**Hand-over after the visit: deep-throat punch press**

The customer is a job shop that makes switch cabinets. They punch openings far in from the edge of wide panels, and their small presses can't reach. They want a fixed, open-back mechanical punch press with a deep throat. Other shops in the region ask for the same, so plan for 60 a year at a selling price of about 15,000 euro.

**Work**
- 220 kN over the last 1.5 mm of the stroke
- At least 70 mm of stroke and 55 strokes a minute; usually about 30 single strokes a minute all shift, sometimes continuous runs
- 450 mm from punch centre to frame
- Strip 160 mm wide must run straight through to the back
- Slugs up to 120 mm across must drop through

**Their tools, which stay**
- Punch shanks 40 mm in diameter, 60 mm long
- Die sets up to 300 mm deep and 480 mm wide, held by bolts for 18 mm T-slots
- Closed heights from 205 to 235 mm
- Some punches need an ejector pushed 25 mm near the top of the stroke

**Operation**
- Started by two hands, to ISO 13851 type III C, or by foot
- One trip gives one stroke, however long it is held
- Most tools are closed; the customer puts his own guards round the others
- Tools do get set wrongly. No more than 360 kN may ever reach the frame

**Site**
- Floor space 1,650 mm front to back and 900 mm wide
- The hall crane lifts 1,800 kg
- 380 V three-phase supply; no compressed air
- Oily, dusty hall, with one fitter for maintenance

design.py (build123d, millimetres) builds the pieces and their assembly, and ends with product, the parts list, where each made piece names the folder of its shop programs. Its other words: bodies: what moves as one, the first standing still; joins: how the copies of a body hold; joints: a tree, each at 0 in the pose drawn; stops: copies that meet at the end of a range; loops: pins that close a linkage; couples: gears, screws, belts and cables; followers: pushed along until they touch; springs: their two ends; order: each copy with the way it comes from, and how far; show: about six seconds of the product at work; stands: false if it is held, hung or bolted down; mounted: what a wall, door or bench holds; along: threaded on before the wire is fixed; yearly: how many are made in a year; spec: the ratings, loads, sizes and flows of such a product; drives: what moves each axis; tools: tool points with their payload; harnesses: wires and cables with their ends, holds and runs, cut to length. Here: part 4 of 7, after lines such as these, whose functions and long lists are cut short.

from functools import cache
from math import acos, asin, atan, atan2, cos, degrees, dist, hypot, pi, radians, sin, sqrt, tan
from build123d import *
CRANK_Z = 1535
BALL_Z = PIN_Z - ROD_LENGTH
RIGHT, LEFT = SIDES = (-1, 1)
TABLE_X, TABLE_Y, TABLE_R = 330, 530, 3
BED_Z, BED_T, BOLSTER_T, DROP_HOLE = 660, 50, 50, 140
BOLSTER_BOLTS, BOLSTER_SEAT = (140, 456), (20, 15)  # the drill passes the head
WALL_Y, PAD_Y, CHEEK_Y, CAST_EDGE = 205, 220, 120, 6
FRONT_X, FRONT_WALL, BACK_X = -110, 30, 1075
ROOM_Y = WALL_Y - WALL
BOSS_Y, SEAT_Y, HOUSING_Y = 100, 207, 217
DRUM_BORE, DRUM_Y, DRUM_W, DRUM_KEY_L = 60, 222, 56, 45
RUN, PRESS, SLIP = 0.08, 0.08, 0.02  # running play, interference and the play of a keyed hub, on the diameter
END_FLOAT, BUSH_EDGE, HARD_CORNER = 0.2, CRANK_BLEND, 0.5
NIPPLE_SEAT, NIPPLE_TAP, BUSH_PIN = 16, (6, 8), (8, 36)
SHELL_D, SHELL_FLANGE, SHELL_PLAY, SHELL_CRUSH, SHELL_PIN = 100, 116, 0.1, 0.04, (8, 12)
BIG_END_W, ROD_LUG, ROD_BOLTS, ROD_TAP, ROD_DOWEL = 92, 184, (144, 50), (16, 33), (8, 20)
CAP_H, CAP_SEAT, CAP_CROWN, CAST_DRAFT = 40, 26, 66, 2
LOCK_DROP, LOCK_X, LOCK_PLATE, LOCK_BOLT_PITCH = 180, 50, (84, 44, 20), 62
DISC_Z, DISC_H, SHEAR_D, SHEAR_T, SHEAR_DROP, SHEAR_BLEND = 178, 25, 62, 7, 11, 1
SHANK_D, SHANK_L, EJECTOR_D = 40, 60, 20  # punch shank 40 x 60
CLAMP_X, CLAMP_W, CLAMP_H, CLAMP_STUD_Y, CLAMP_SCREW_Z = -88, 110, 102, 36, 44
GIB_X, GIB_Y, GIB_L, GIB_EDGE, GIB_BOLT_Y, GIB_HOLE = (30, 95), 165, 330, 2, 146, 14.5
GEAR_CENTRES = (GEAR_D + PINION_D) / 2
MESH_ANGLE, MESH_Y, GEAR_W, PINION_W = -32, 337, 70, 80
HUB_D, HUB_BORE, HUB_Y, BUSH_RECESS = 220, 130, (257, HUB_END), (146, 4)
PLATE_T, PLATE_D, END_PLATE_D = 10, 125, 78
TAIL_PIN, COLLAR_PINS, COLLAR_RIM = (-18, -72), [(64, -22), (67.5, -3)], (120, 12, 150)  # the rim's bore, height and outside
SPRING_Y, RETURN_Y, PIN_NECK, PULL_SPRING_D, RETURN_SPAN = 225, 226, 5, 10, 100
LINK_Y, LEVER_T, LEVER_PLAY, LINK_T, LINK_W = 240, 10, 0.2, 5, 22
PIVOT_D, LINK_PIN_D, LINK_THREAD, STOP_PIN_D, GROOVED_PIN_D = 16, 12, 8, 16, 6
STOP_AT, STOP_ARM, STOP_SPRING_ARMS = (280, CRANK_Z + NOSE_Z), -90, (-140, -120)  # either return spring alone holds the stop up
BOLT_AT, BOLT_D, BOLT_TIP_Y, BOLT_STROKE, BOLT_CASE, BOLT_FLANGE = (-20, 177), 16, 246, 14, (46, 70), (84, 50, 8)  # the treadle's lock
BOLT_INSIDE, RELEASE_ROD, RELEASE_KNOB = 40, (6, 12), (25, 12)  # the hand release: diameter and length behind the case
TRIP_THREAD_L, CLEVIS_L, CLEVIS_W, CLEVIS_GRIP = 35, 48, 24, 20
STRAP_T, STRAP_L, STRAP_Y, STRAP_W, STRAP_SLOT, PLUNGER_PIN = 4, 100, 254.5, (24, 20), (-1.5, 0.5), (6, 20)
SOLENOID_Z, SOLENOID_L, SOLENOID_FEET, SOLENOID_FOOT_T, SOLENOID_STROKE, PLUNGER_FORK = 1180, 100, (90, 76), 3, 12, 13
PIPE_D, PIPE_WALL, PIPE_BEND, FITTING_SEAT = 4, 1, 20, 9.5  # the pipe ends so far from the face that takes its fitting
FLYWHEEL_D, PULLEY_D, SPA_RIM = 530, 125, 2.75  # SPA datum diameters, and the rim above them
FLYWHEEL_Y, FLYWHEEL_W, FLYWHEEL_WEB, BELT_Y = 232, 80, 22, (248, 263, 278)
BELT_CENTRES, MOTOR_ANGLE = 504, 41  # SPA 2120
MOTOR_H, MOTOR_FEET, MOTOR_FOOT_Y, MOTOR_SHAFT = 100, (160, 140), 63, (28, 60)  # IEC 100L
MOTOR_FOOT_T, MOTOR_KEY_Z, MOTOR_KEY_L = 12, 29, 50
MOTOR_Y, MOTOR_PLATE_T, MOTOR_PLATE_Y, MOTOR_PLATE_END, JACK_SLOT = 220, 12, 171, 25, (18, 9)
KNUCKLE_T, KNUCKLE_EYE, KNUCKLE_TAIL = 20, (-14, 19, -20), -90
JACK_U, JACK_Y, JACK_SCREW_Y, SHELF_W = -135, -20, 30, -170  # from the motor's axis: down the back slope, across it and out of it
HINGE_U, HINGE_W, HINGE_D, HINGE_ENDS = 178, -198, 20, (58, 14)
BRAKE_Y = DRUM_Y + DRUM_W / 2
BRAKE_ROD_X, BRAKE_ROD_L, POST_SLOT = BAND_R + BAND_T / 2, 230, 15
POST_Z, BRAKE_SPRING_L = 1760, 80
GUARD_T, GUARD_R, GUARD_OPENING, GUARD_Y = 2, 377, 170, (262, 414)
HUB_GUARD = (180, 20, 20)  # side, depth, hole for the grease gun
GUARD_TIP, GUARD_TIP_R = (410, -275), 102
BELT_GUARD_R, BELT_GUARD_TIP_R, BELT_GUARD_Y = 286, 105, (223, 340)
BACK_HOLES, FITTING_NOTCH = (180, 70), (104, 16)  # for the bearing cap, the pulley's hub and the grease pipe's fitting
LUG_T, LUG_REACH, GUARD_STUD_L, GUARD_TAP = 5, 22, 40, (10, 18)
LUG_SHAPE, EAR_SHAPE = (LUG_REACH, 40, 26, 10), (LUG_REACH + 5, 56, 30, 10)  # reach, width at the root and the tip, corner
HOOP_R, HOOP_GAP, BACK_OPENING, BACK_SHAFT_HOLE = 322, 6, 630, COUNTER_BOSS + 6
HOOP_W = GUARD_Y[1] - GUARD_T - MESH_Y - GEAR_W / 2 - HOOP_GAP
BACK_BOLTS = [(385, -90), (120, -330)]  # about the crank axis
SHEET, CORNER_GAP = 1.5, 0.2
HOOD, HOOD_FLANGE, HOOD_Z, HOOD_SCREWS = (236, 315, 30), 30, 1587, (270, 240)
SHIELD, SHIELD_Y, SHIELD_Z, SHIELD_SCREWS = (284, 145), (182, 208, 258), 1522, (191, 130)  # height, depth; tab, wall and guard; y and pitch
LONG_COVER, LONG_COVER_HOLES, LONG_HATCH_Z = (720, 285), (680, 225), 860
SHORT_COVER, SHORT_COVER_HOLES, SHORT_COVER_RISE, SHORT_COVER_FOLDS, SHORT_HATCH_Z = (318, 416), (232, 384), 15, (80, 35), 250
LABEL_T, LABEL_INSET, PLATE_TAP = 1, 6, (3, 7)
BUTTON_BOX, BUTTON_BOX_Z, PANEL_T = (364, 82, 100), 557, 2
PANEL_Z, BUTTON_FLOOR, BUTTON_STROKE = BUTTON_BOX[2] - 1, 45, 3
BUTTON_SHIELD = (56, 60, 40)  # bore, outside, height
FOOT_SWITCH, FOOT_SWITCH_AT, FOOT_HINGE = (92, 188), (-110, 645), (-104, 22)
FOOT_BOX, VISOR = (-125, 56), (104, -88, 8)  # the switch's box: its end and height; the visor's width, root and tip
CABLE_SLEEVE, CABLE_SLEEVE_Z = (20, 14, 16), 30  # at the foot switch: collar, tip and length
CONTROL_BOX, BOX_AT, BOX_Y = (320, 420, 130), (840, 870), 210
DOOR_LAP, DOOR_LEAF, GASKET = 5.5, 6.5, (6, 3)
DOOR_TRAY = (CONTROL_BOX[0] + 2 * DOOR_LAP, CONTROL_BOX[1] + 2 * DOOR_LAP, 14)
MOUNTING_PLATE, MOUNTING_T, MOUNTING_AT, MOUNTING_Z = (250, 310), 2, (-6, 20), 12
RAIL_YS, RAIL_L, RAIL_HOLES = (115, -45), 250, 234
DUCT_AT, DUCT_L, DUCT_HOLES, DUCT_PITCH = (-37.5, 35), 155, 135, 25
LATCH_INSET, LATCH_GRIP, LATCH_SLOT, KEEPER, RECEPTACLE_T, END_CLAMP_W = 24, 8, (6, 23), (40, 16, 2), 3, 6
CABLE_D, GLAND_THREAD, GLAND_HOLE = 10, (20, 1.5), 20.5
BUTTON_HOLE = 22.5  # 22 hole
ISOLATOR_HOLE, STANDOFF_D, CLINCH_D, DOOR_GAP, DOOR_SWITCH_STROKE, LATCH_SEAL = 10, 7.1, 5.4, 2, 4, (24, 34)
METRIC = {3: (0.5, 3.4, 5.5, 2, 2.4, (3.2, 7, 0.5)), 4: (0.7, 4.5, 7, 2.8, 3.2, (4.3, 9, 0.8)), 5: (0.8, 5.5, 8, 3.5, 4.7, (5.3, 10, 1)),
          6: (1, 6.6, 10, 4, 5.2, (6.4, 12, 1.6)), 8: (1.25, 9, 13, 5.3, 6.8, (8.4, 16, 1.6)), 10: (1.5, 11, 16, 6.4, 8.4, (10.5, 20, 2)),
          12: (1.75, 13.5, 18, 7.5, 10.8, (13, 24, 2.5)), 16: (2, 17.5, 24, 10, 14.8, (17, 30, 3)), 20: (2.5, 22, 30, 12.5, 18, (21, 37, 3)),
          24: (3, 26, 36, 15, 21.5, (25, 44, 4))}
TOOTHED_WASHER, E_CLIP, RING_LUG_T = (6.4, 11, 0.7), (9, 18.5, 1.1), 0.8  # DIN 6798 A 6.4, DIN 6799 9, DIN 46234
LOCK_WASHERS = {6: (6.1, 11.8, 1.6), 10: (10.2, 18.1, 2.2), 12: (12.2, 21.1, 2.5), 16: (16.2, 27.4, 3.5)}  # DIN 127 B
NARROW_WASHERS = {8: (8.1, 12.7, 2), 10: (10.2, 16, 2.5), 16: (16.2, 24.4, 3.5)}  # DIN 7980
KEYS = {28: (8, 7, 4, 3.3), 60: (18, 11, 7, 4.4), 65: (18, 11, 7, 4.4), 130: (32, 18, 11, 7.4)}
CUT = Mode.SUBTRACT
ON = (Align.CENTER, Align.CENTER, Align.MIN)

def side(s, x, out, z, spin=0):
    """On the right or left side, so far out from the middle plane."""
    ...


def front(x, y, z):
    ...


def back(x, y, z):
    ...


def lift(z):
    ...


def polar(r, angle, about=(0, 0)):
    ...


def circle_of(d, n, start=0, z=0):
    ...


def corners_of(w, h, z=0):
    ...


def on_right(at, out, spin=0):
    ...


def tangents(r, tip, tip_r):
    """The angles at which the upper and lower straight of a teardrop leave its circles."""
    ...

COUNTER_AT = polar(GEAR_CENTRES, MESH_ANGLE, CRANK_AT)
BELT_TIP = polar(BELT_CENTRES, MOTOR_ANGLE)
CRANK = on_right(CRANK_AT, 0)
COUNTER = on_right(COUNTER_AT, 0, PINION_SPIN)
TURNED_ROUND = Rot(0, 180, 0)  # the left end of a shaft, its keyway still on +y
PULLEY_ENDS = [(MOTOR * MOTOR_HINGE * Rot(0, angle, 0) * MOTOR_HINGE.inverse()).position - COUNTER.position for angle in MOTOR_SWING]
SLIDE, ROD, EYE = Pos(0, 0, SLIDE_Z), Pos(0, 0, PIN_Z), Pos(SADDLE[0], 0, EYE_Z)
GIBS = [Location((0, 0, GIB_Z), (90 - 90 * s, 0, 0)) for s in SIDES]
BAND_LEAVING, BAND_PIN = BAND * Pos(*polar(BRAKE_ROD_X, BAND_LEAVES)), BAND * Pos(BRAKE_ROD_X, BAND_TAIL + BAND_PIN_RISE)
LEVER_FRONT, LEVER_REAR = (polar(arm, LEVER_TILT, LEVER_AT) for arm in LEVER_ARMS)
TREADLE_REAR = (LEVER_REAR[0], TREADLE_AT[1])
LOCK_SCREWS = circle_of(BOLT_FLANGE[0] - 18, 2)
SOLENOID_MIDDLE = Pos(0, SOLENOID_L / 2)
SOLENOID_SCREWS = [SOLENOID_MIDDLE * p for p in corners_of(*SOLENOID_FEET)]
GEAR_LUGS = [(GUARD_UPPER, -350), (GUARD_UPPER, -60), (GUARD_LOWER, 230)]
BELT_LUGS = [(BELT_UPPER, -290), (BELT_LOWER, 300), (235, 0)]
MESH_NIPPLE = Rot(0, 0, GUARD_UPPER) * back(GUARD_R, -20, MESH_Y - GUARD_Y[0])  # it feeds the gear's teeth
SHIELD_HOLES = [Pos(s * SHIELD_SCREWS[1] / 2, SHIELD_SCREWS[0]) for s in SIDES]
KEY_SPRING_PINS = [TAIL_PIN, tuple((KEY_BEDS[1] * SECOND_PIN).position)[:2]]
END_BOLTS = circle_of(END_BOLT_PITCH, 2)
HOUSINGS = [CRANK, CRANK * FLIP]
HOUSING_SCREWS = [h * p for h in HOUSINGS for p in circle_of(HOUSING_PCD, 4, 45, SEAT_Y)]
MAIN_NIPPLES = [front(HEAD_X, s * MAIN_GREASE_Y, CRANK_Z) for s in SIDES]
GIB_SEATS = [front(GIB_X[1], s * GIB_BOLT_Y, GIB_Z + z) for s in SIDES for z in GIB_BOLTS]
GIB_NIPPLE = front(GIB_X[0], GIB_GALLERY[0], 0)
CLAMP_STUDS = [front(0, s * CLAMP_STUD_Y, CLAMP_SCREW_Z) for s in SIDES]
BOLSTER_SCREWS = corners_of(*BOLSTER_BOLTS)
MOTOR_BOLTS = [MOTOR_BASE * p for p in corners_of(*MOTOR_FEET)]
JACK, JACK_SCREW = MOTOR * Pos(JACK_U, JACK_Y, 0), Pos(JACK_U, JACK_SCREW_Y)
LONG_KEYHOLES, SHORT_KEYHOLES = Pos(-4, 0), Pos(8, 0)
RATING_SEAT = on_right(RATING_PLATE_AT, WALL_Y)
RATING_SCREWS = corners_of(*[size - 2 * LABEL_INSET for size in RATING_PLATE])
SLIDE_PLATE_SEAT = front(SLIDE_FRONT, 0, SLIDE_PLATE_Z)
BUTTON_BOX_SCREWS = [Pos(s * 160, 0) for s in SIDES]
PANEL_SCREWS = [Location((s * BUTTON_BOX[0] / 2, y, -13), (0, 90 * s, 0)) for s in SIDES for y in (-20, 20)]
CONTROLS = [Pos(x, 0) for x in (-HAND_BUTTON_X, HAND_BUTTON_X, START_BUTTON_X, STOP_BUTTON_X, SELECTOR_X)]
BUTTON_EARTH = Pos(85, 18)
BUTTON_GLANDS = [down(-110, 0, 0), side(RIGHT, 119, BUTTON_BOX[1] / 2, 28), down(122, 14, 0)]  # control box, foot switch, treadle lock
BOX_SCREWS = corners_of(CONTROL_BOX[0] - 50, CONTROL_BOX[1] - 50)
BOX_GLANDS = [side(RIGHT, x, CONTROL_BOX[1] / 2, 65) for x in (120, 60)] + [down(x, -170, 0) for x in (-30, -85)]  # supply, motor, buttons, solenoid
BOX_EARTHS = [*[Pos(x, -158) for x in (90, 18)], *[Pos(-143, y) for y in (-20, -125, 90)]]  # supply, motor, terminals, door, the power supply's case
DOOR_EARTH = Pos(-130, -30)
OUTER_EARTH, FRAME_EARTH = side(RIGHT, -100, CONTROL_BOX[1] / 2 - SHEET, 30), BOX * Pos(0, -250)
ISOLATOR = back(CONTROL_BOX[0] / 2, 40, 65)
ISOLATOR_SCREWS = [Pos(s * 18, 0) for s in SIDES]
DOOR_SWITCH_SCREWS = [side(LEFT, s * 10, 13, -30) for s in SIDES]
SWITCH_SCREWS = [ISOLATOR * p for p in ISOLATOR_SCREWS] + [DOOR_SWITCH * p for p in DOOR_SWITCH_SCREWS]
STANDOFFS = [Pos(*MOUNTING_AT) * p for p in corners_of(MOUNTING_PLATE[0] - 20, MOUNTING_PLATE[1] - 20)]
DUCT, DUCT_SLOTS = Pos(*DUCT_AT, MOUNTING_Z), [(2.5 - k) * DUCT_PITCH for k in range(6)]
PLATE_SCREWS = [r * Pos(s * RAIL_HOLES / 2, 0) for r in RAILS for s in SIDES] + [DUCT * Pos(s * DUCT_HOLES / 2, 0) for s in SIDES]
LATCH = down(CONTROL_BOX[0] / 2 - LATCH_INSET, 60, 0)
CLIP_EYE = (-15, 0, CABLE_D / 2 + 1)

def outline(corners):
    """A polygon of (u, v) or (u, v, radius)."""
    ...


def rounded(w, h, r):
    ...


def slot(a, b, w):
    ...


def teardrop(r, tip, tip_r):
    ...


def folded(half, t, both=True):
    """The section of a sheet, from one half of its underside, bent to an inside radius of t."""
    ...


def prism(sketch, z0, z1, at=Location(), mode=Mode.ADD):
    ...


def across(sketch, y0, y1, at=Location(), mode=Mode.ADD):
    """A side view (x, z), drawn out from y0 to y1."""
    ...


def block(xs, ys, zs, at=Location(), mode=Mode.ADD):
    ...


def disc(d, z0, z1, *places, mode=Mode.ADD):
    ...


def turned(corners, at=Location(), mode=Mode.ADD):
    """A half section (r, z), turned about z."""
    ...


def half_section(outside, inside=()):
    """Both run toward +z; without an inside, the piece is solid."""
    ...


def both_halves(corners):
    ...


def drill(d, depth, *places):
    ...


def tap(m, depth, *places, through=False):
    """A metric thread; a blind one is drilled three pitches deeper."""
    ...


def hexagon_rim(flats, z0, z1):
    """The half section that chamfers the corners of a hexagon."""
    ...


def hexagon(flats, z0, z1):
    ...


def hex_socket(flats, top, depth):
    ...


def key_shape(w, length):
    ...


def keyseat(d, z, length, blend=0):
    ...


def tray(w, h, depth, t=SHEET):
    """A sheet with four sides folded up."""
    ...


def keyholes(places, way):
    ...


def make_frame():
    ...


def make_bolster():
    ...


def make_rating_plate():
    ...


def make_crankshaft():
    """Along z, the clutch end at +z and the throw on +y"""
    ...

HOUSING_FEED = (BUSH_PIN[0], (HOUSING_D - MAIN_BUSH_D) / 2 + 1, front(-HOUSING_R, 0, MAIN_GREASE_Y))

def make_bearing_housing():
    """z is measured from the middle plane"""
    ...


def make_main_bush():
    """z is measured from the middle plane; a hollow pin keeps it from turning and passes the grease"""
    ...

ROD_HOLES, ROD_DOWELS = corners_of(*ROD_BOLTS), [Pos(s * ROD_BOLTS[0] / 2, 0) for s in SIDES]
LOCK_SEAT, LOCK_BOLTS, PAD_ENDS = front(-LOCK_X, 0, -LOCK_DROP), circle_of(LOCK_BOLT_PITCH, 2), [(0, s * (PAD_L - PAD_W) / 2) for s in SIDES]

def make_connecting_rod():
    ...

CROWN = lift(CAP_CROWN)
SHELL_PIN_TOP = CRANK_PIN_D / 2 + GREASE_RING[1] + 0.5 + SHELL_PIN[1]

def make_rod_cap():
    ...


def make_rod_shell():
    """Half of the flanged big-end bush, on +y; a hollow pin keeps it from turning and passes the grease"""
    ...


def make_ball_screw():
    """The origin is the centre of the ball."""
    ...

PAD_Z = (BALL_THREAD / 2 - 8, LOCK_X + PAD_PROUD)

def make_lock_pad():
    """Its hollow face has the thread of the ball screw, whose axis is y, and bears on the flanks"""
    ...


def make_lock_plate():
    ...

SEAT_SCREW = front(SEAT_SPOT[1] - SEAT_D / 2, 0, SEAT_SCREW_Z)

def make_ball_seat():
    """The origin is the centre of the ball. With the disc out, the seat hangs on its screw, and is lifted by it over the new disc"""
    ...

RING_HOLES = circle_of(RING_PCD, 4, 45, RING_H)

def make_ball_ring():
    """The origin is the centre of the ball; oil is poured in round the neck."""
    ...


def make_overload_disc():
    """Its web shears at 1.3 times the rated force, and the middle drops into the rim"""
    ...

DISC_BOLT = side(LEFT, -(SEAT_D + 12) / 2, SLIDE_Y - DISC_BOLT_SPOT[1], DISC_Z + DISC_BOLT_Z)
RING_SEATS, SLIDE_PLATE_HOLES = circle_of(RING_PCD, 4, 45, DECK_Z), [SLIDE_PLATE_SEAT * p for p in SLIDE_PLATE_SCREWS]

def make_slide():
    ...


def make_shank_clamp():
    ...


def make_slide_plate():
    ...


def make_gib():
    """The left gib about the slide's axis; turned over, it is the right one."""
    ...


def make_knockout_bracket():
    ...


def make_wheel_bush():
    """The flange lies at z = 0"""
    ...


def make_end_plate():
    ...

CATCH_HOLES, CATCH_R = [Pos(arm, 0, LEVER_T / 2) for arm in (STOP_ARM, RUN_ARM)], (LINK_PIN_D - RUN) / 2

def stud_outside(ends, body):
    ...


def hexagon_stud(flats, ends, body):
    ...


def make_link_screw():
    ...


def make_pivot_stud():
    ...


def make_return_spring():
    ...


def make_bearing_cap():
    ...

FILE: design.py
def make_motor_plate():
    with BuildPart() as part:
        prism(rounded(HINGE_U - JACK_U + 2 * MOTOR_PLATE_END, 2 * MOTOR_PLATE_Y, 6), -MOTOR_PLATE_T, 0, Pos((JACK_U + HINGE_U) / 2, 0))
        tap(10, MOTOR_PLATE_T, *MOTOR_BOLTS, through=True)
        tap(16, MOTOR_PLATE_T, JACK_SCREW, through=True)  # the screw tensions the belts, and the stud's nut locks it, both from above
        prism(slot((JACK_SLOT[1], 0), (-2 * MOTOR_PLATE_END, 0), JACK_SLOT[0]), -MOTOR_PLATE_T, 0, Pos(JACK_U, JACK_Y), CUT)
    return part.part


def make_knuckle():
    (near, far, foot), reach = KNUCKLE_EYE, -HINGE_W - MOTOR_H - MOTOR_PLATE_T
    with BuildPart() as part:
        prism(outline([(near, foot, 16), (far, foot, 16), (far, reach), (KNUCKLE_TAIL, reach)]), -KNUCKLE_T, 0)
        Hole(HINGE_D / 2)
    return part.part


HINGE_SHOULDERS = (2 - 2 * WALL_Y, -2)
HINGE_THREADS = [(16, length + 2, z, way) for length, z, way in zip(HINGE_ENDS[::-1], HINGE_SHOULDERS, SIDES)]
HINGE_BODY = [(HINGE_D / 2 - r, z) for r, z in ((1, HINGE_SHOULDERS[0]), (0.03, HINGE_SHOULDERS[0] + 1), (0.03, HINGE_SHOULDERS[1] - 1), (1, HINGE_SHOULDERS[1]))]


def make_hinge_shaft():
    """Bright bar h9; z = 0 is the outside of the right wall."""
    with BuildPart() as part:
        turned(half_section(stud_outside(HINGE_THREADS, HINGE_BODY)))
    return part.part

# ---------------------------------------------------------------- Guards and covers


def guard_rim(r, tip, tip_r, ys):
    with BuildPart() as part:
        prism(teardrop(r, tip, tip_r), 0, ys[1] - ys[0] - GUARD_T)
        prism(teardrop(r - GUARD_T, tip, tip_r - GUARD_T), 0, ys[1] - ys[0], mode=CUT)
    return part.part


def make_gear_guard_face():
    with BuildPart() as part:
        prism(teardrop(GUARD_R, GUARD_TIP, GUARD_TIP_R), -GUARD_T, 0)
        drill(GUARD_OPENING, GUARD_T, Location())
    return part.part


def make_hub_guard():
    """A folded box over the hub cap; the grease gun reaches the hub's nipple through its hole"""
    side_l, depth, hole = HUB_GUARD
    with BuildPart() as part:
        tray(side_l, side_l, depth, GUARD_T)
        drill(hole, GUARD_T, lift(GUARD_T))
    return part.part


def make_gear_guard_rim():
    with BuildPart() as part:
        add(guard_rim(GUARD_R, GUARD_TIP, GUARD_TIP_R, GUARD_Y))
        drill(METRIC[6][1], GUARD_T, MESH_NIPPLE)
    return part.part


def ear(reach, root, tip, corner):
    return outline([(-reach, -root / 2), (tip / 2, -tip / 2, corner), (tip / 2, tip / 2, corner), (-reach, root / 2)])


def guard_back(r, tip, tip_r, lugs):
    """A teardrop with an ear under each of the guard's lugs."""
    ears = [Rot(0, 0, angle) * Pos(r + LUG_REACH, along) for angle, along in lugs]
    prism(teardrop(r, tip, tip_r), -GUARD_T, 0)
    for place in ears:
        prism(ear(*EAR_SHAPE), -GUARD_T, 0, place)
    drill(METRIC[12][1], GUARD_T, *ears)


def make_gear_guard_back():
    with BuildPart() as part:
        guard_back(GUARD_R, GUARD_TIP, GUARD_TIP_R, GEAR_LUGS)
        Hole(BACK_OPENING / 2)
        drill(BACK_SHAFT_HOLE, GUARD_T, Pos(*polar(GEAR_CENTRES, MESH_ANGLE)))
        drill(METRIC[10][1], GUARD_T, *[Pos(*at) for at in BACK_BOLTS])
    return part.part


def make_guard_hoop():
    """One on the guard's face and one on its back stand close to the gear's rim, and keep fingers from the teeth and grease in"""
    with BuildPart() as part:
        disc(2 * HOOP_R, 0, HOOP_W)
        Hole(HOOP_R - GUARD_T)
    return part.part


def make_belt_guard_face():
    with BuildPart() as part:
        prism(teardrop(BELT_GUARD_R, BELT_TIP, BELT_GUARD_TIP_R), -GUARD_T, 0)
    return part.part


def make_belt_guard_back():
    with BuildPart() as part:
        guard_back(BELT_GUARD_R, BELT_TIP, BELT_GUARD_TIP_R, BELT_LUGS)
        drill(BACK_HOLES[0], GUARD_T, Location())
        prism(slot(*[(p.X, p.Z) for p in PULLEY_ENDS], BACK_HOLES[1]), -GUARD_T, 0, mode=CUT)
        prism(slot((0, 0), (FITTING_NOTCH[0], 0), FITTING_NOTCH[1]), -GUARD_T, 0, mode=CUT)
    return part.part


def make_belt_guard_rim():
    return guard_rim(BELT_GUARD_R, BELT_TIP, BELT_GUARD_TIP_R, BELT_GUARD_Y)


def make_guard_lug():
    with BuildPart() as part:
        prism(ear(*LUG_SHAPE), 0, LUG_T)
        Hole(METRIC[10][1] / 2)
    return part.part


GUARD_STUD = (18, [(12, 20, 0, -1)], hexagon_rim(18, 0, GUARD_STUD_L))


def make_guard_stud():
    with BuildPart() as part:
        add(hexagon_stud(*GUARD_STUD))
        tap(*GUARD_TAP, lift(GUARD_STUD_L))
    return part.part


# Half sections, from the middle outward
HOOD_SIDE = [(HOOD[0] / 2 - SHEET, HOOD[2]), (HOOD[0] / 2 - SHEET, 0), (HOOD[0] / 2 + HOOD_FLANGE, 0)]
HOOD_END = [(HOOD[1] / 2 - SHEET, HOOD[2]), (HOOD[1] / 2 - SHEET, 1)]
SHIELD_SIDE = [(SHIELD[0] / 2, 0), (SHIELD[0] / 2, -SHIELD[1])]
SHIELD_TAB = [(s * (SHIELD_SCREWS[1] / 2 + 15), SHIELD_Y[k]) for s, k in ((-1, 0), (1, 0), (1, 1), (-1, 1))]
SHORT_COVER_END = [(SHORT_COVER[1] / 2 - inset, z) for inset, z in zip((*SHORT_COVER_FOLDS, 0), (SHORT_COVER_RISE, 0, 0))]


def make_crank_hood():
    w, h = HOOD[:2]
    with BuildPart() as part:
        across(folded(HOOD_SIDE, SHEET), 2 * SHEET - h / 2, h / 2 - 2 * SHEET)
        across(folded(HOOD_END, SHEET), 2 * SHEET - w / 2, w / 2 - 2 * SHEET, Rot(0, 0, 90))
        disc(METRIC[6][1], 0, SHEET, *corners_of(*HOOD_SCREWS), mode=CUT)
    return part.part


def make_clutch_shield():
    """It closes the gap between the head and the gear guard round the key's tail"""
    with BuildPart() as part:
        across(folded(SHIELD_SIDE, SHEET), *SHIELD_Y[1:])
        prism(outline(SHIELD_TAB), 0, SHEET)
        disc(METRIC[6][1], 0, SHEET, *SHIELD_HOLES, mode=CUT)
    return part.part


def make_long_cover():
    with BuildPart() as part:
        prism(rounded(*LONG_COVER, 2), 0, SHEET)
        keyholes([LONG_KEYHOLES * p for p in corners_of(*LONG_COVER_HOLES)], 0)
    return part.part


def make_short_cover():
    w = SHORT_COVER[0]
    with BuildPart() as part:
        across(folded(SHORT_COVER_END, SHEET), -w / 2, w / 2, Rot(0, 0, 90))
        keyholes([SHORT_KEYHOLES * p for p in corners_of(*SHORT_COVER_HOLES)], 180)
    return part.part


def leaning(size, corner, turn, rest):
    reach = (rest[1] - corner[1]) * cos(radians(turn)) - (rest[0] - corner[0]) * sin(radians(turn))
    return Pos(*corner) * Rot(0, 0, turn) * Rot(90 - degrees(asin(reach / size[1])), 0, 0) * Pos(size[0] / 2, size[1] / 2)


# ---------------------------------------------------------------- Button box and control box


def make_button_box():
    w, h = BUTTON_BOX[0] / 2, BUTTON_BOX[1] / 2
    with BuildPart() as part:
        tray(*BUTTON_BOX)
        block((SHEET - w, w - SHEET), (-h, SHEET - h), (BUTTON_FLOOR, BUTTON_BOX[2]), mode=CUT)  # the panel closes the rest of the floor
        disc(METRIC[8][1], 0, SHEET, *BUTTON_BOX_SCREWS, mode=CUT)
        disc(6, 0, SHEET, BUTTON_EARTH, mode=CUT)
        drill(GLAND_HOLE, SHEET, *BUTTON_GLANDS)
        drill(METRIC[4][1], SHEET, *[lift(PANEL_Z) * p for p in PANEL_SCREWS])
    return part.part


PANEL_END = [(BUTTON_BOX[0] / 2 - SHEET - PANEL_T, z) for z in (-PANEL_T, -21)]
PANEL_FOOT = [(BUTTON_BOX[1] / 2 - PANEL_T, z) for z in (-PANEL_T, BUTTON_FLOOR + 0.5 - PANEL_Z)]
PANEL_EDGES, PANEL_FOOT_W = (PANEL_T - PANEL_FOOT[0][0], BUTTON_BOX[1] / 2 - SHEET - 0.3), 2 * (PANEL_END[0][0] - PANEL_T)


def make_button_panel():
    with BuildPart() as part:
        across(folded(PANEL_END, PANEL_T), *PANEL_EDGES)
        across(folded(PANEL_FOOT, PANEL_T, both=False), -PANEL_FOOT_W / 2, PANEL_FOOT_W / 2, Rot(0, 0, -90))
        drill(BUTTON_HOLE, PANEL_T, *CONTROLS)
        drill(CLINCH_D, SHEET + PANEL_T, *PANEL_SCREWS)
    return part.part


def make_button_shield():
    """It keeps an elbow off the hand button"""
    with BuildPart() as part:
        disc(BUTTON_SHIELD[1], 0, BUTTON_SHIELD[2])
        Hole(BUTTON_SHIELD[0] / 2)
    return part.part


def make_control_box():
    """Its corners are welded shut and drawn as folded"""
    with BuildPart() as part:
        tray(*CONTROL_BOX)
        disc(METRIC[8][1], 0, SHEET, *BOX_SCREWS, mode=CUT)
        disc(STANDOFF_D, 0, SHEET, *STANDOFFS, mode=CUT)
        disc(6, 0, SHEET, *BOX_EARTHS, OUTER_EARTH, mode=CUT)
        drill(GLAND_HOLE, SHEET, *BOX_GLANDS)
        drill(ISOLATOR_HOLE, SHEET, ISOLATOR)
        drill(METRIC[4][1], SHEET, *SWITCH_SCREWS)
    return part.part


def fastener_hole(at):
    disc(8.2, -4, 4, at, mode=CUT)
    prism(rounded(*LATCH_SLOT, 1), -4, 4, at, CUT)


def make_control_door():
    with BuildPart() as part:
        tray(*DOOR_TRAY)
        fastener_hole(LATCH)
        disc(6, 0, SHEET, DOOR_EARTH, mode=CUT)
    return part.part


def make_latch_keeper():
    w, tip, t = KEEPER
    with BuildPart() as part:
        prism(outline([(-tip, -w / 2, 5), (LATCH_INSET - SHEET, -w / 2), (LATCH_INSET - SHEET, w / 2), (-tip, w / 2, 5)]), 0, t)
        fastener_hole(Location())
    return part.part


def make_mounting_plate():
    with BuildPart() as part:
        prism(rounded(*MOUNTING_PLATE, 4), -MOUNTING_T, 0, Pos(*MOUNTING_AT))
        drill(METRIC[4][1], MOUNTING_T, *STANDOFFS)
        drill(CLINCH_D, MOUNTING_T, *[lift(-MOUNTING_Z) * p for p in PLATE_SCREWS])
    return part.part


# ---------------------------------------------------------------- Standard parts


def shank(m, length):
    turned([(0, -length), (m / 2 - 0.5, -length), (m / 2, 0.5 - length), (m / 2, 0), (0, 0)])


@cache
def bolt(m, length):  # ISO 4017
    with BuildPart() as part:
        shank(m, length)
        add(hexagon(METRIC[m][2], 0, METRIC[m][3]))
    return part.part


@cache
def cap_screw(m, length):  # ISO 4762
    with BuildPart() as part:
        shank(m, length)
        turned([(0, 0), (METRIC[m][2] / 2, 0), (METRIC[m][2] / 2, 0.9 * m), (METRIC[m][2] / 2 - 0.1 * m, m), (0, m)])
        hex_socket({6: 5, 8: 6, 10: 8, 12: 10, 16: 14}[m], m, 0.55 * m)
    return part.part


@cache
def countersunk_screw(m, length):  # ISO 10642
    with BuildPart() as part:
        shank(m, length)
        turned([(0, 0), (1.12 * m, 0), (0, -1.12 * m)])
        hex_socket(0.6 * m, 0, 0.44 * m)
    return part.part


@cache
def pan_screw(m, length):  # ISO 7045
    d, k = {3: (5.6, 2.4), 4: (8, 3.1), 5: (9.5, 3.7), 6: (12, 4.6)}[m]
    with BuildPart() as part:
        shank(m, length)
        turned([(0, 0), (d / 2, 0), (d / 2, k, 0.55 * k), (0, k)])
        for turn in (0, 90):
            block((-m / 2, m / 2), (-m / 10, m / 10), (0.4 * k, k), Rot(0, 0, turn), CUT)
    return part.part


@cache
def set_screw(m, length):  # ISO 4026
    with BuildPart() as part:
        shank(m, length)
        hex_socket(m / 2, 0, m / 2)
    return part.part


def shoulder_screw():  # ISO 7379, 8 x 40
    with BuildPart() as part:
        shank(6, 11)
        turned(half_section([(4, 0), (4, 40), (6.5, 40), (6.5, 45.5, 0.6)]))
        hex_socket(4, 45.5, 3.3)
    return part.part


@cache
def threaded_rod(m, length):
    with BuildPart() as part:
        shank(m, length)
    return part.part


@cache
def press_stud(m, length):
    with BuildPart() as part:
        disc(m, 0, length)
    return part.part


@cache
def square_head_screw(m, length):  # DIN 479
    with BuildPart() as part:
        shank(m, length)
        prism(rounded(17, 17, 2), 0, m)
    return part.part


@cache
def nut(m, thin=False):  # ISO 4032, ISO 4035
    with BuildPart() as part:
        add(hexagon(METRIC[m][2], 0, m / 2 if thin else METRIC[m][4]))
        Hole(m / 2)
    return part.part


@cache
def stiff_nut():  # ISO 7040 M12
    with BuildPart() as part:
        add(hexagon(METRIC[12][2], 0, METRIC[12][4]))
        turned(half_section([(8.5, 10), (7.2, 14.4)]))
        Hole(6)
    return part.part


@cache
def clinch_nut():  # M4
    with BuildPart() as part:
        disc(7.9, 0, 2)
        disc(CLINCH_D, -0.9, 0)
        Hole(2)
    return part.part


@cache
def ring(bore, d, t):
    with BuildPart() as part:
        disc(d, 0, t)
        Hole(bore / 2)
    return part.part


def washer(m):  # ISO 7089
    return ring(*METRIC[m][5])


@cache
def dowel(d, length):  # ISO 2338, or ISO 8734 if hardened
    with BuildPart() as part:
        disc(d, 0, length)
        chamfer(part.edges().filter_by(GeomType.CIRCLE), d / 10)
    return part.part


@cache
def rivet(d, grip):  # DIN 660, as set
    with BuildSketch(Plane.XZ) as section:
        with BuildLine():
            RadiusArc((0, 0.6 * d), (0.875 * d, 0), 0.94 * d)
            Polyline((0.875 * d, 0), (d / 2, 0), (d / 2, -grip), (0.875 * d, -grip))
            RadiusArc((0.875 * d, -grip), (0, -grip - 0.6 * d), 0.94 * d)
            Line((0, -grip - 0.6 * d), (0, 0.6 * d))
        make_face()
    with BuildPart() as part:
        revolve(section.sketch, Axis.Z)
    return part.part


@cache
def lining_rivet(grip):  # DIN 7338 B 4, its hollow end rolled over
    with BuildPart() as part:
        turned([(0, 1), (3.75, 1), (3.75, 0), (2, 0), (2, -grip), (3.3, -grip), (3.3, -grip - 1, 0.8), (1.35, -grip - 1, 0.8), (1.35, 1 - grip), (0, 1 - grip)])
    return part.part


@cache
def spring_pin(d, length):  # ISO 8752, as fitted
    with BuildPart() as part:
        add(dowel(d, length))
        Hole(0.3 * d)
        block((0, d), (-0.4, 0.4), (0, length), mode=CUT)
    return part.part


@cache
def grooved_pin(length, neck=True):  # DIN 1469 C, or without the spring's neck; the ridges are drawn as one round
    with BuildPart() as part:
        add(dowel(GROOVED_PIN_D + PRESS, length))
        if neck:
            turned([(1.8, -1.1, 0.8), (4, -1.1), (4, 1.1), (1.8, 1.1, 0.8)], lift(PIN_NECK), CUT)
    return part.part


@cache
def key(d, length):  # DIN 6885 A
    w, h = KEYS[d][:2]
    with BuildPart() as part:
        prism(key_shape(w, length), 0, h)
        chamfer(part.faces().filter_by(Axis.Z).edges(), HARD_CORNER)
    return part.part


@cache
def nipple(m):  # DIN 71412, M6 or M10 x 1
    with BuildPart() as part:
        shank(m, 5.5)
        add(hexagon(m + 1, 0, 3))
        turned([(0, 3), (2.2, 3), (2.2, 5.5), (3.2, 7), (2, 10), (0, 10)])
    return part.part


@cache
def pipe_fitting():  # DIN 2353 LL 4, with a taper thread M6; body, cutting ring and nut are drawn as one
    with BuildPart() as part:
        shank(6, 6)
        disc(6, 0, 1.5)
        add(hexagon(9, 1.5, 5.5))
        disc(8, 5.5, 9)
        add(hexagon(10, 9, 20))
        Hole(1.5)
        disc(PIPE_D, FITTING_SEAT, 20, mode=CUT)
    return part.part


def eye_bolt():  # DIN 580, M24
    with BuildPart() as part:
        shank(24, 36)
        turned([(0, 0), (25, 0), (25, 6), (14, 18), (0, 18)])
        with Locations(Location((0, 0, 46), (90, 0, 0))):
            Torus(35, 10)
    return part.part


@cache
def clevis():  # DIN 71752, G 12 x 24: the pin along z, the thread toward -y
    with BuildPart() as part:
        prism(outline([(-12, -32), (12, -32), (12, 14, 8), (-12, 14, 8)]), -12, 12)
        disc(20, -16, 0, side(RIGHT, 0, CLEVIS_L, 0))
        block((-12, 12), (-24, 14), (-6, 6), mode=CUT)
        Hole(LINK_PIN_D / 2)
        drill(12, 24, side(RIGHT, 0, CLEVIS_L, 0))
    return part.part


def clevis_pin(grip):
    r = (LINK_PIN_D - RUN) / 2
    with BuildPart() as part:
        turned([(0, 4), (8, 4), (9, 3), (9, 0), (r, 0), (r, -grip), (4.5, -grip), (4.5, -grip - 1.15), (r, -grip - 1.15), (r, -grip - 4), (0, -grip - 4)])
    return part.part


@cache
def e_clip():  # DIN 6799, 9
    with BuildPart() as part:
        add(ring(*E_CLIP))
        block((0, 10), (-3.8, 3.8), (0, 2), mode=CUT)
    return part.part


def star_knob():  # DIN 6336, 63, M12
    with BuildPart() as part:
        turned([(6, 0), (13, 0), (13, 18), (31.5, 24, 3), (31.5, 40, 6), (6, 40)])
        disc(18, 0, 40, *circle_of(68, 7), mode=CUT)
    return part.part


def vee_belt():
    """SPA, round the flywheel at the origin and the motor's pulley."""
    big, small = FLYWHEEL_D / 2, PULLEY_D / 2
    upper, lower = tangents(big, BELT_TIP, small)
    section = outline([(h, s * (5.5 + h * tan(radians(19)))) for h, s in ((2.5, -1), (2.5, 1), (-7.5, 1), (-7.5, -1))])
    run = sqrt(BELT_CENTRES**2 - (big - small) ** 2)

    def at(r, angle, centre=(0, 0)):
        return Pos(*polar(r, angle, centre)) * Rot(0, 0, angle) * Rot(90, 0, 0) * section

    with BuildPart() as part:
        revolve(at(big, upper), Axis.Z, 360 - upper + lower)
        revolve(at(small, lower, BELT_TIP), Axis((*BELT_TIP, 0), (0, 0, 1)), upper - lower)
        extrude(at(big, upper), amount=run, dir=(*polar(1, upper - 90), 0))
        extrude(at(big, lower), amount=run, dir=(*polar(1, lower + 90), 0))
    return part.part


# ---------------------------------------------------------------- Bought units

MOTOR_GLAND = back(145, -95, 20)


def motor_case():
    """IEC 100L on feet; the origin is the shaft's shoulder, the shaft points to +y."""
    axis, terminals, sole = side(LEFT, 0, 0, 0), back(0, MOTOR_GLAND.position.Y, 0), MOTOR_FOOT_T - MOTOR_H
    with BuildPart() as part:
        turned([(0, -320), (80, -320, 12), (97, -290, 12), (97, -228), (84, -228), (84, -38), (92, -38), (92, -18, 8), (38, -8), (34, -1), (0, -1)], axis)
        # Cooling fins, the fan's grille and the end shield's bolt bosses
        with Locations(*[axis * Rot(0, 0, -angle) * Pos(89, 0, -134) for angle in range(-30, 211, 15)]):
            Box(18, 4, 184)
        with Locations(*[axis * Pos(10 * i, 10 * j, -320) for i in range(-6, 7) for j in range(-6, 7) if 2 < hypot(i, j) < 6.5]):
            Box(7.5, 7.5, 6, mode=CUT)
        disc(18, -40, -12, *[axis * p for p in circle_of(176, 4, 45)])
        for s in SIDES:
            across(outline([(s * x, z) for x, z in ((40, -70), (48, -MOTOR_H), (100, -MOTOR_H), (100, sole), (64, sole), (60, -55))]), -221, -45)
        drill(12, MOTOR_FOOT_T, *[Pos(0, -MOTOR_Y, sole) * p for p in MOTOR_BOLTS])
        # Terminal box with its lid, screws and gland
        prism(rounded(96, 92, 10), 70, 133, terminals)
        prism(rounded(100, 96, 12), 133, 145, terminals)
        disc(9, 145, 148, *[terminals * p for p in corners_of(80, 76)])
        disc(22, 0, 18, MOTOR_GLAND)
        drill(30.1, 60, axis)
    return part.part


def motor_shaft():
    with BuildPart() as part:
        disc(30, -59.9, 0)
        disc(MOTOR_SHAFT[0], 0, MOTOR_SHAFT[1])
        keyseat(MOTOR_SHAFT[0], MOTOR_KEY_Z, MOTOR_KEY_L)
    return part.part


SOLENOID_AXIS = side(RIGHT, 0, 0, STRAP_Y - PAD_Y)


def solenoid_body():
    with BuildPart() as part:
        prism(rounded(106, 96, 4), 0, SOLENOID_FOOT_T, SOLENOID_MIDDLE)
        prism(rounded(68, SOLENOID_L, 4), SOLENOID_FOOT_T, 69, SOLENOID_MIDDLE)
        disc(METRIC[6][1], 0, SOLENOID_FOOT_T, *SOLENOID_SCREWS, mode=CUT)
        drill(20.2, 57, SOLENOID_AXIS)
    return part.part


def solenoid_plunger():
    """The origin is its pin, along z."""
    with BuildPart() as part:
        disc(20, -9, SOLENOID_Z + 45 - LEVER_REAR[1] - STRAP_L, side(LEFT, 0, 0, 0))
        block((-10, 10), (-9, PLUNGER_FORK), (-2.1, 2.1), mode=CUT)
        Hole(3)
    return part.part


def treadle_lock():
    """Its flange lies on the inside of the wall; its own spring shoots the bolt under the treadle, and current draws it back."""
    with BuildPart() as part:
        prism(rounded(*BOLT_FLANGE[:2], 6), -BOLT_FLANGE[2], 0)
        prism(rounded(BOLT_CASE[0], BOLT_CASE[0], 4), -BOLT_CASE[1], 0)
        drill(BOLT_D + 0.1, BOLT_INSIDE + BOLT_STROKE, Location())
        drill(RELEASE_ROD[0] + 0.2, BOLT_CASE[1], Location())
        drill(6, BOLT_FLANGE[2], *LOCK_SCREWS)
    return part.part


def treadle_bolt():
    """To set a die with the press isolated, the setter reaches through the front window, draws the bolt by its knob and treads the treadle down."""
    neck = -BOLT_CASE[1] - RELEASE_ROD[1]
    with BuildPart() as part:
        turned(half_section([(BOLT_D / 2, -BOLT_INSIDE), (BOLT_D / 2, BOLT_TIP_Y - ROOM_Y, 1)]))
        disc(RELEASE_ROD[0], neck, -BOLT_INSIDE)
        turned(half_section([(RELEASE_KNOB[0] / 2, neck - RELEASE_KNOB[1], 5), (RELEASE_KNOB[0] / 2, neck, 3)]))
    return part.part


def foot_switch_base():
    """It hangs by its keyhole at the origin, with its cable downward."""
    w, length = FOOT_SWITCH[0] / 2, FOOT_SWITCH[1]
    with BuildPart() as part:
        prism(outline([(-w, -length, 6), (w, -length, 6), (w, 13, 6), (-w, 13, 6)]), 0, 12)
        block((3 - w, w - 3), (FOOT_BOX[0], 13), (3, 12), mode=CUT)
        prism(rounded(2 * w - 6, length + FOOT_BOX[0], 8), 12, FOOT_BOX[1], Pos(0, (FOOT_BOX[0] - length) / 2))
        for s in SIDES:
            prism(outline([(-16, -10), (16, -10), (6, 9, 6), (-6, 9, 6)]), -1.5, 1.5, back(s * (w - 1.5), *FOOT_HINGE))
        disc(6.1, -w, w, back(0, *FOOT_HINGE), mode=CUT)
        keyholes([Location()], -90)
    return part.part


def foot_switch_pedal():
    w, (y, z) = FOOT_SWITCH[0] / 2, FOOT_HINGE
    tread = Location((0, y, z + 6), (11, 0, 0))
    with BuildPart() as part:
        prism(rounded(2 * w - 7, 120, 6), -12, 0, tread * Pos(0, 53))
        with Locations(*[tread * Pos(0, 38 + 6 * k) for k in range(12)]):
            Box(2 * w - 18, 2.5, 1.2, align=ON)
        disc(6, -w, w, back(0, y, z))
    return part.part


def foot_switch_hood():
    """A rounded lid with ribbed cheeks, whose roof runs on as a wider visor over the pedal."""
    w, end, foot = FOOT_SWITCH[0] / 2, -FOOT_SWITCH[1], FOOT_BOX[1]
    roof = Location((0, VISOR[1], 104), (12, 0, 0))
    with BuildPart() as part:
        prism(outline([(-w, end, 10), (w, end, 10), (w, VISOR[1]), (-w, VISOR[1])]), foot, 2 * foot)
        split(bisect_by=Plane(roof), keep=Keep.BOTTOM)
        fillet(part.faces().sort_by(Axis.Z)[-1].edges().sort_by(Axis.Y)[:-1], 8)
        prism(outline([(end + 8, foot), (VISOR[1], foot), (VISOR[1], 99), (end + 8, 79, 6)]), 5 - w, w - 5, back(0, 0, 0), CUT)
        prism(rounded(VISOR[0], VISOR[2] - VISOR[1] + 6, 5), -5, 0, roof * Pos(0, (VISOR[2] - VISOR[1]) / 2 - 2))
        with Locations(*[(s * w, end + 24 + 9 * k, foot + 14 + k) for s in SIDES for k in range(8)]):
            Box(3, 4, 14, mode=CUT)
        prism(rounded(44, 7, 2), -2.5, 1, roof * Pos(0, -68), CUT)
    return part.part


def foot_switch_sleeve():
    collar, tip, length = CABLE_SLEEVE
    with BuildPart() as part:
        turned(half_section([(collar / 2, 0), (collar / 2, 4, 1), (collar / 2 - 2, 4), (tip / 2, length, 1)]))
        Hole(CABLE_D / 2)
    return part.part


@cache
def bezel():  # 22 device
    with BuildPart() as part:
        turned([(0, -14), (11, -14), (11, 0), (14.5, 0), (14.5, 6, 2), (11.1, 6), (11.1, 1), (6.05, 1), (6.05, -12), (0, -12)])
    return part.part


@cache
def button(kind):
    with BuildPart() as part:
        disc(12, -9, 4)
        turned([(0, 4), (11, 4), (11, 7.5, 1.5), (0, 7.5)])
        if kind == "mushroom":
            turned([(0, 7), (9, 7), (9, 9.5), (17.5, 9.5), (17.5, 16, 5), (0, 17)])
        if kind == "knob":
            prism(rounded(7, 21, 2), 7, 20, Rot(0, 0, 45))
    return part.part


@cache
def contact_block():
    with BuildPart() as part:
        prism(rounded(30, 40, 3), -42, -PANEL_T)
        drill(22, 14, Location())
    return part.part


@cache
def gland():  # M20 x 1.5
    with BuildPart() as part:
        shank(20, 9)
        add(hexagon(24, 0, 4))
        turned([(0, 4), (10, 4), (10, 26, 5), (0, 26)])
        add(hexagon(24, 8, 19))
        Hole(CABLE_D / 2)
    return part.part


@cache
def gland_nut():
    with BuildPart() as part:
        add(hexagon(24, 0, 4))
        Hole(10)
    return part.part


@cache
def cable_clip():
    with BuildPart() as part:
        block((CLIP_EYE[0], 8), (-6, 6), (0, 2))
        disc(CABLE_D + 2, -6, 6, Location(CLIP_EYE, (90, 0, 0)))
        disc(CABLE_D, -6, 6, Location(CLIP_EYE, (90, 0, 0)), mode=CUT)
        Hole(3.3)
    return part.part


@cache
def din_rail():  # 35 x 7.5
    half = [(13.5, 0), (13.5, 6.5), (17.5, 6.5), (17.5, 7.5), (12.5, 7.5), (12.5, 1)]
    with BuildPart() as part:
        prism(outline(both_halves(half)), -RAIL_L / 2, RAIL_L / 2, back(0, 0, 0))
        disc(4.5, 0, 1, *[Pos(s * RAIL_HOLES / 2, 0) for s in SIDES], mode=CUT)
    return part.part


@cache
def rail_device(w, h, shoulder, depth, poles, below=0):
    """A device clipped over the rail's lips, with a terminal screw for each pole above and below."""
    with BuildPart() as part:
        block((-w / 2, w / 2), (-h / 2 - below, h / 2), (4, shoulder))
        block((-w / 2, w / 2), (-22 - below, 22), (shoulder, depth))
        block((-w, w), (-17, 17), (4, 7.5), mode=CUT)
        block((-w, w), (-17.5, 17.5), (6.5, 7.5), mode=CUT)
        drill(min(5, 0.75 * w / poles), 3, *[Pos((k + 0.5 - poles / 2) * w / poles, y, shoulder) for k in range(poles) for y in (h / 2 - 5, 5 - h / 2 - below)])
    return part.part


def wiring_duct():
    with BuildPart() as part:
        block((-DUCT_L / 2, DUCT_L / 2), (-12.5, 12.5), (0, 40))
        block((-DUCT_L / 2, DUCT_L / 2), (-11.5, 11.5), (1, 40), mode=CUT)
        for x in DUCT_SLOTS:
            block((x - 9, x + 9), (-13, 13), (8, 40), mode=CUT)
        disc(4.5, 0, 1, *[Pos(s * DUCT_HOLES / 2, 0) for s in SIDES], mode=CUT)
    return part.part


def isolator_body():
    with BuildPart() as part:
        prism(rounded(50, 48, 4), -SHEET - 48, -SHEET)
        drill(6.1, 30, Location())
        drill(4, 12, *ISOLATOR_SCREWS)
    return part.part


def isolator_handle():
    with BuildPart() as part:
        disc(6, -29.9, 4)
        disc(48, 4, 9)
        prism(rounded(48, 10, 3), 9, 28)
    return part.part


def door_switch():
    """The origin is the plunger's tip, with the door shut."""
    with BuildPart() as part:
        prism(rounded(30, 23, 2), -55, -8)
        drill(6.1, 26, Location())
        drill(4, 12, *DOOR_SWITCH_SCREWS)
    return part.part


def door_switch_plunger():
    with BuildPart() as part:
        turned(half_section([(3, -24), (3, 0, 2)]))
    return part.part


def door_fastener():
    seat, r, top = -LATCH_GRIP - RECEPTACLE_T, LATCH_SEAL[1] / 2, DOOR_GAP + 5
    with BuildPart() as part:
        turned([(0, seat - 6), (4, seat - 6, 1), (4, DOOR_GAP), (r, DOOR_GAP), (r, top, 2), (0, top)])
        block((-r, r), (-0.8, 0.8), (top - 2.5, top), mode=CUT)
        disc(3, -10, 10, back(0, 0, seat - 1.5))
    return part.part


def fastener_receptacle():
    """Two ramps lead the cross pin from the slot up to its seat, and draw the door onto its gasket; the seat's detent is left out"""
    with BuildPart() as part:
        prism(rounded(26, 32, 4), -RECEPTACLE_T, 0)
        across(outline([(-8, -RECEPTACLE_T), (8, -RECEPTACLE_T), (0, 2.2 - RECEPTACLE_T)]), -16, 16, mode=CUT)
        fastener_hole(Location())
    return part.part


def door_gasket():
    """The box's edge bears on the middle of the strip."""
    (w, h), (strip, t) = (size - SHEET for size in CONTROL_BOX[:2]), GASKET
    with BuildPart() as part:
        prism(rounded(w + strip, h + strip, 2), 0, t)
        prism(rounded(w - strip, h - strip, 2), 0, t, mode=CUT)
    return part.part


@cache
def door_hinge(fixed):
    """A weld-on hinge about y: the pin's leaf on the box, the socket's leaf on the door."""
    axis = side(LEFT, 0, 0, 0)
    with BuildPart() as part:
        if fixed:
            disc(10, -25, 0, axis)
            disc(5, 0, 18, axis)
            across(outline([(-2, 0), (-2, -26), (DOOR_LAP + DOOR_LEAF, -26), (DOOR_LAP + DOOR_LEAF, -14), (2, -14), (2, 0)]), -25, -1)
        else:
            disc(10, 0, 25, axis)
            block((0, DOOR_LEAF), (0, 25), (-4, 4))
            disc(5.1, 0, 19, axis, mode=CUT)
    return part.part


# ---------------------------------------------------------------- Assembly

BALL = Pos(0, 0, BALL_Z)
LOCK = ROD * front(0, 0, -LOCK_DROP)
LOCK_TOP = LOCK * lift(PAD_Z[1] + LOCK_PLATE[2])
CATCH_SEAT = on_right(STOP_AT, LINK_Y) * CATCH_HOLES[0]
HUB_CAP = CRANK * lift(HUB_Y[1])
DRUM = CRANK * TURNED_ROUND * lift(DRUM_Y)
FLYWHEEL = COUNTER * TURNED_ROUND * lift(FLYWHEEL_Y)

SHAFT_ENDS = [DRUM * lift(DRUM_W), COUNTER * lift(MESH_Y + PINION_W / 2), FLYWHEEL * lift(FLYWHEEL_W)]
END_SEATS = [end * p * lift(PLATE_T) for end in SHAFT_ENDS for p in END_BOLTS]
CLEVISES = [on_right(TREADLE_REAR, LINK_Y, 180), on_right(LEVER_REAR, LINK_Y), BAND_PIN * Rot(0, 0, 180)]
CLEVIS_END = side(RIGHT, 0, CLEVIS_L, 0)
BRAKE_TOP = Pos(BRAKE_ROD_X, BRAKE_Y, POST_Z)
PLUNGER = on_right((LEVER_REAR[0], LEVER_REAR[1] + STRAP_L), STRAP_Y)
STRAP_ROOM = 2 * (STRAP_Y - LINK_Y) - CLEVIS_W
BELT_CENTRE = on_right(COUNTER_AT, 0)
KEY_SPRING_ENDS = [[(x, CRANK_Z + z) for x, z in pins] for pins in zip(KEY_SPRING_PINS, COLLAR_PINS)]
LEANING_LONG = leaning(LONG_COVER, (-143, -355), 1.5, (FRONT_X + FRONT_WALL - 6, -TABLE_Y / 2))
LEANING_SHORT = leaning(SHORT_COVER, (203, -508), 7.5, (484, -WALL_Y))

if __name__ == "__main__":
    housing, main_bush, shell, gib, bracket = make_bearing_housing(), make_main_bush(), make_rod_shell(), make_gib(), make_knockout_bracket()
    wheel_bush, end_plate, bearing_cap, knuckle = make_wheel_bush(), make_end_plate(), make_bearing_cap(), make_knuckle()
    pivot, link_screw, return_spring, lug, stud = make_pivot_stud(), make_link_screw(), make_return_spring(), make_guard_lug(), make_guard_stud()
    hoop, belt = make_guard_hoop(), vee_belt()
    assembly = Compound(children=[
        Location() * make_frame(),  # Frame-1
        lift(BED_Z) * make_bolster(),  # Bolster-1
        *[lift(BED_Z + BOLSTER_T - BOLSTER_SEAT[1]) * p * cap_screw(12, 55) for p in BOLSTER_SCREWS],  # Bolster screw
        EYE * eye_bolt(),  # Lifting eye-1
        RATING_SEAT * make_rating_plate(),  # Rating plate-1
        *[RATING_SEAT * p * lift(LABEL_T) * pan_screw(3, 6) for p in RATING_SCREWS],  # Rating plate screw
        *[h * housing for h in HOUSINGS],  # Bearing housing
        *[h * main_bush for h in HOUSINGS],  # Main bush
        *[h * HOUSING_FEED[2] * lift(-BUSH_PIN[1] - 2) * spring_pin(*BUSH_PIN) for h in HOUSINGS],  # Bush pin
        *[p * lift(HOUSING_Y - SEAT_Y) * countersunk_screw(10, 30) for p in HOUSING_SCREWS],  # Housing screw
        *[p * nipple(6) for p in MAIN_NIPPLES],  # Main nipple
        CRANK * make_crankshaft(),  # Crankshaft-1

        ROD * make_connecting_rod(),  # Connecting rod-1
        ROD * make_rod_cap(),  # Rod cap-1
        *[ROD * side(s, 0, 0, 0) * shell for s in SIDES],  # Rod shell
        *[ROD * p * ring(*NARROW_WASHERS[16]) for p in corners_of(*ROD_BOLTS, CAP_H)],  # Rod cap washer
        *[ROD * p * cap_screw(16, 70) for p in corners_of(*ROD_BOLTS, CAP_H + NARROW_WASHERS[16][2])],  # Rod cap screw
        *[ROD * p * lift(-ROD_DOWEL[1] / 2) * dowel(*ROD_DOWEL) for p in ROD_DOWELS],  # Rod dowel
        ROD * lift(SHELL_PIN_TOP - SHELL_PIN[1]) * spring_pin(*SHELL_PIN),  # Shell pin-1
        ROD * CROWN * nipple(6),  # Rod nipple-1
        LOCK * make_lock_pad(),  # Lock pad-1
        LOCK * lift(PAD_Z[1]) * make_lock_plate(),  # Lock plate-1
        *[LOCK_TOP * p * ring(*LOCK_WASHERS[10]) for p in LOCK_BOLTS],  # Lock washer
        *[LOCK_TOP * p * lift(LOCK_WASHERS[10][2]) * bolt(10, 45) for p in LOCK_BOLTS],  # Lock screw
        BALL * make_ball_screw(),  # Ball screw-1
        SLIDE * make_slide(),  # Slide-1
        SLIDE * lift(DISC_Z) * make_overload_disc(),  # Overload disc-1
        SLIDE * DISC_BOLT * ring(*LOCK_WASHERS[12]),  # Disc bolt washer-1
        SLIDE * DISC_BOLT * lift(LOCK_WASHERS[12][2]) * bolt(12, 120),  # Disc bolt-1
        BALL * make_ball_seat(),  # Ball seat-1
        BALL * SEAT_SCREW * shoulder_screw(),  # Seat screw-1
        BALL * make_ball_ring(),  # Ball ring-1
        *[BALL * p * ring(*NARROW_WASHERS[10]) for p in RING_HOLES],  # Ring washer
        *[BALL * p * lift(NARROW_WASHERS[10][2]) * cap_screw(10, 40) for p in RING_HOLES],  # Ring screw
        SLIDE * make_shank_clamp(),  # Shank clamp-1
        *[SLIDE * p * lift(106) * threaded_rod(16, 130) for p in CLAMP_STUDS],  # Clamp stud
        *[SLIDE * p * lift(-CLAMP_X) * nut(16) for p in CLAMP_STUDS],  # Clamp nut
        SLIDE * front(-SHANK_D / 2 - 120, 0, CLAMP_SCREW_Z) * square_head_screw(16, 120),  # Shank screw-1
        SLIDE * SLIDE_PLATE_SEAT * make_slide_plate(),  # Slide plate-1
        *[SLIDE * p * lift(LABEL_T) * pan_screw(3, 6) for p in SLIDE_PLATE_HOLES],  # Slide plate screw
        *[g * gib for g in GIBS],  # Gib
        *[g * GIB_NIPPLE * nipple(6) for g in GIBS],  # Gib nipple
        *[p * lift(GIB_X[1] - GIB_X[0]) * washer(12) for p in GIB_SEATS],  # Gib washer
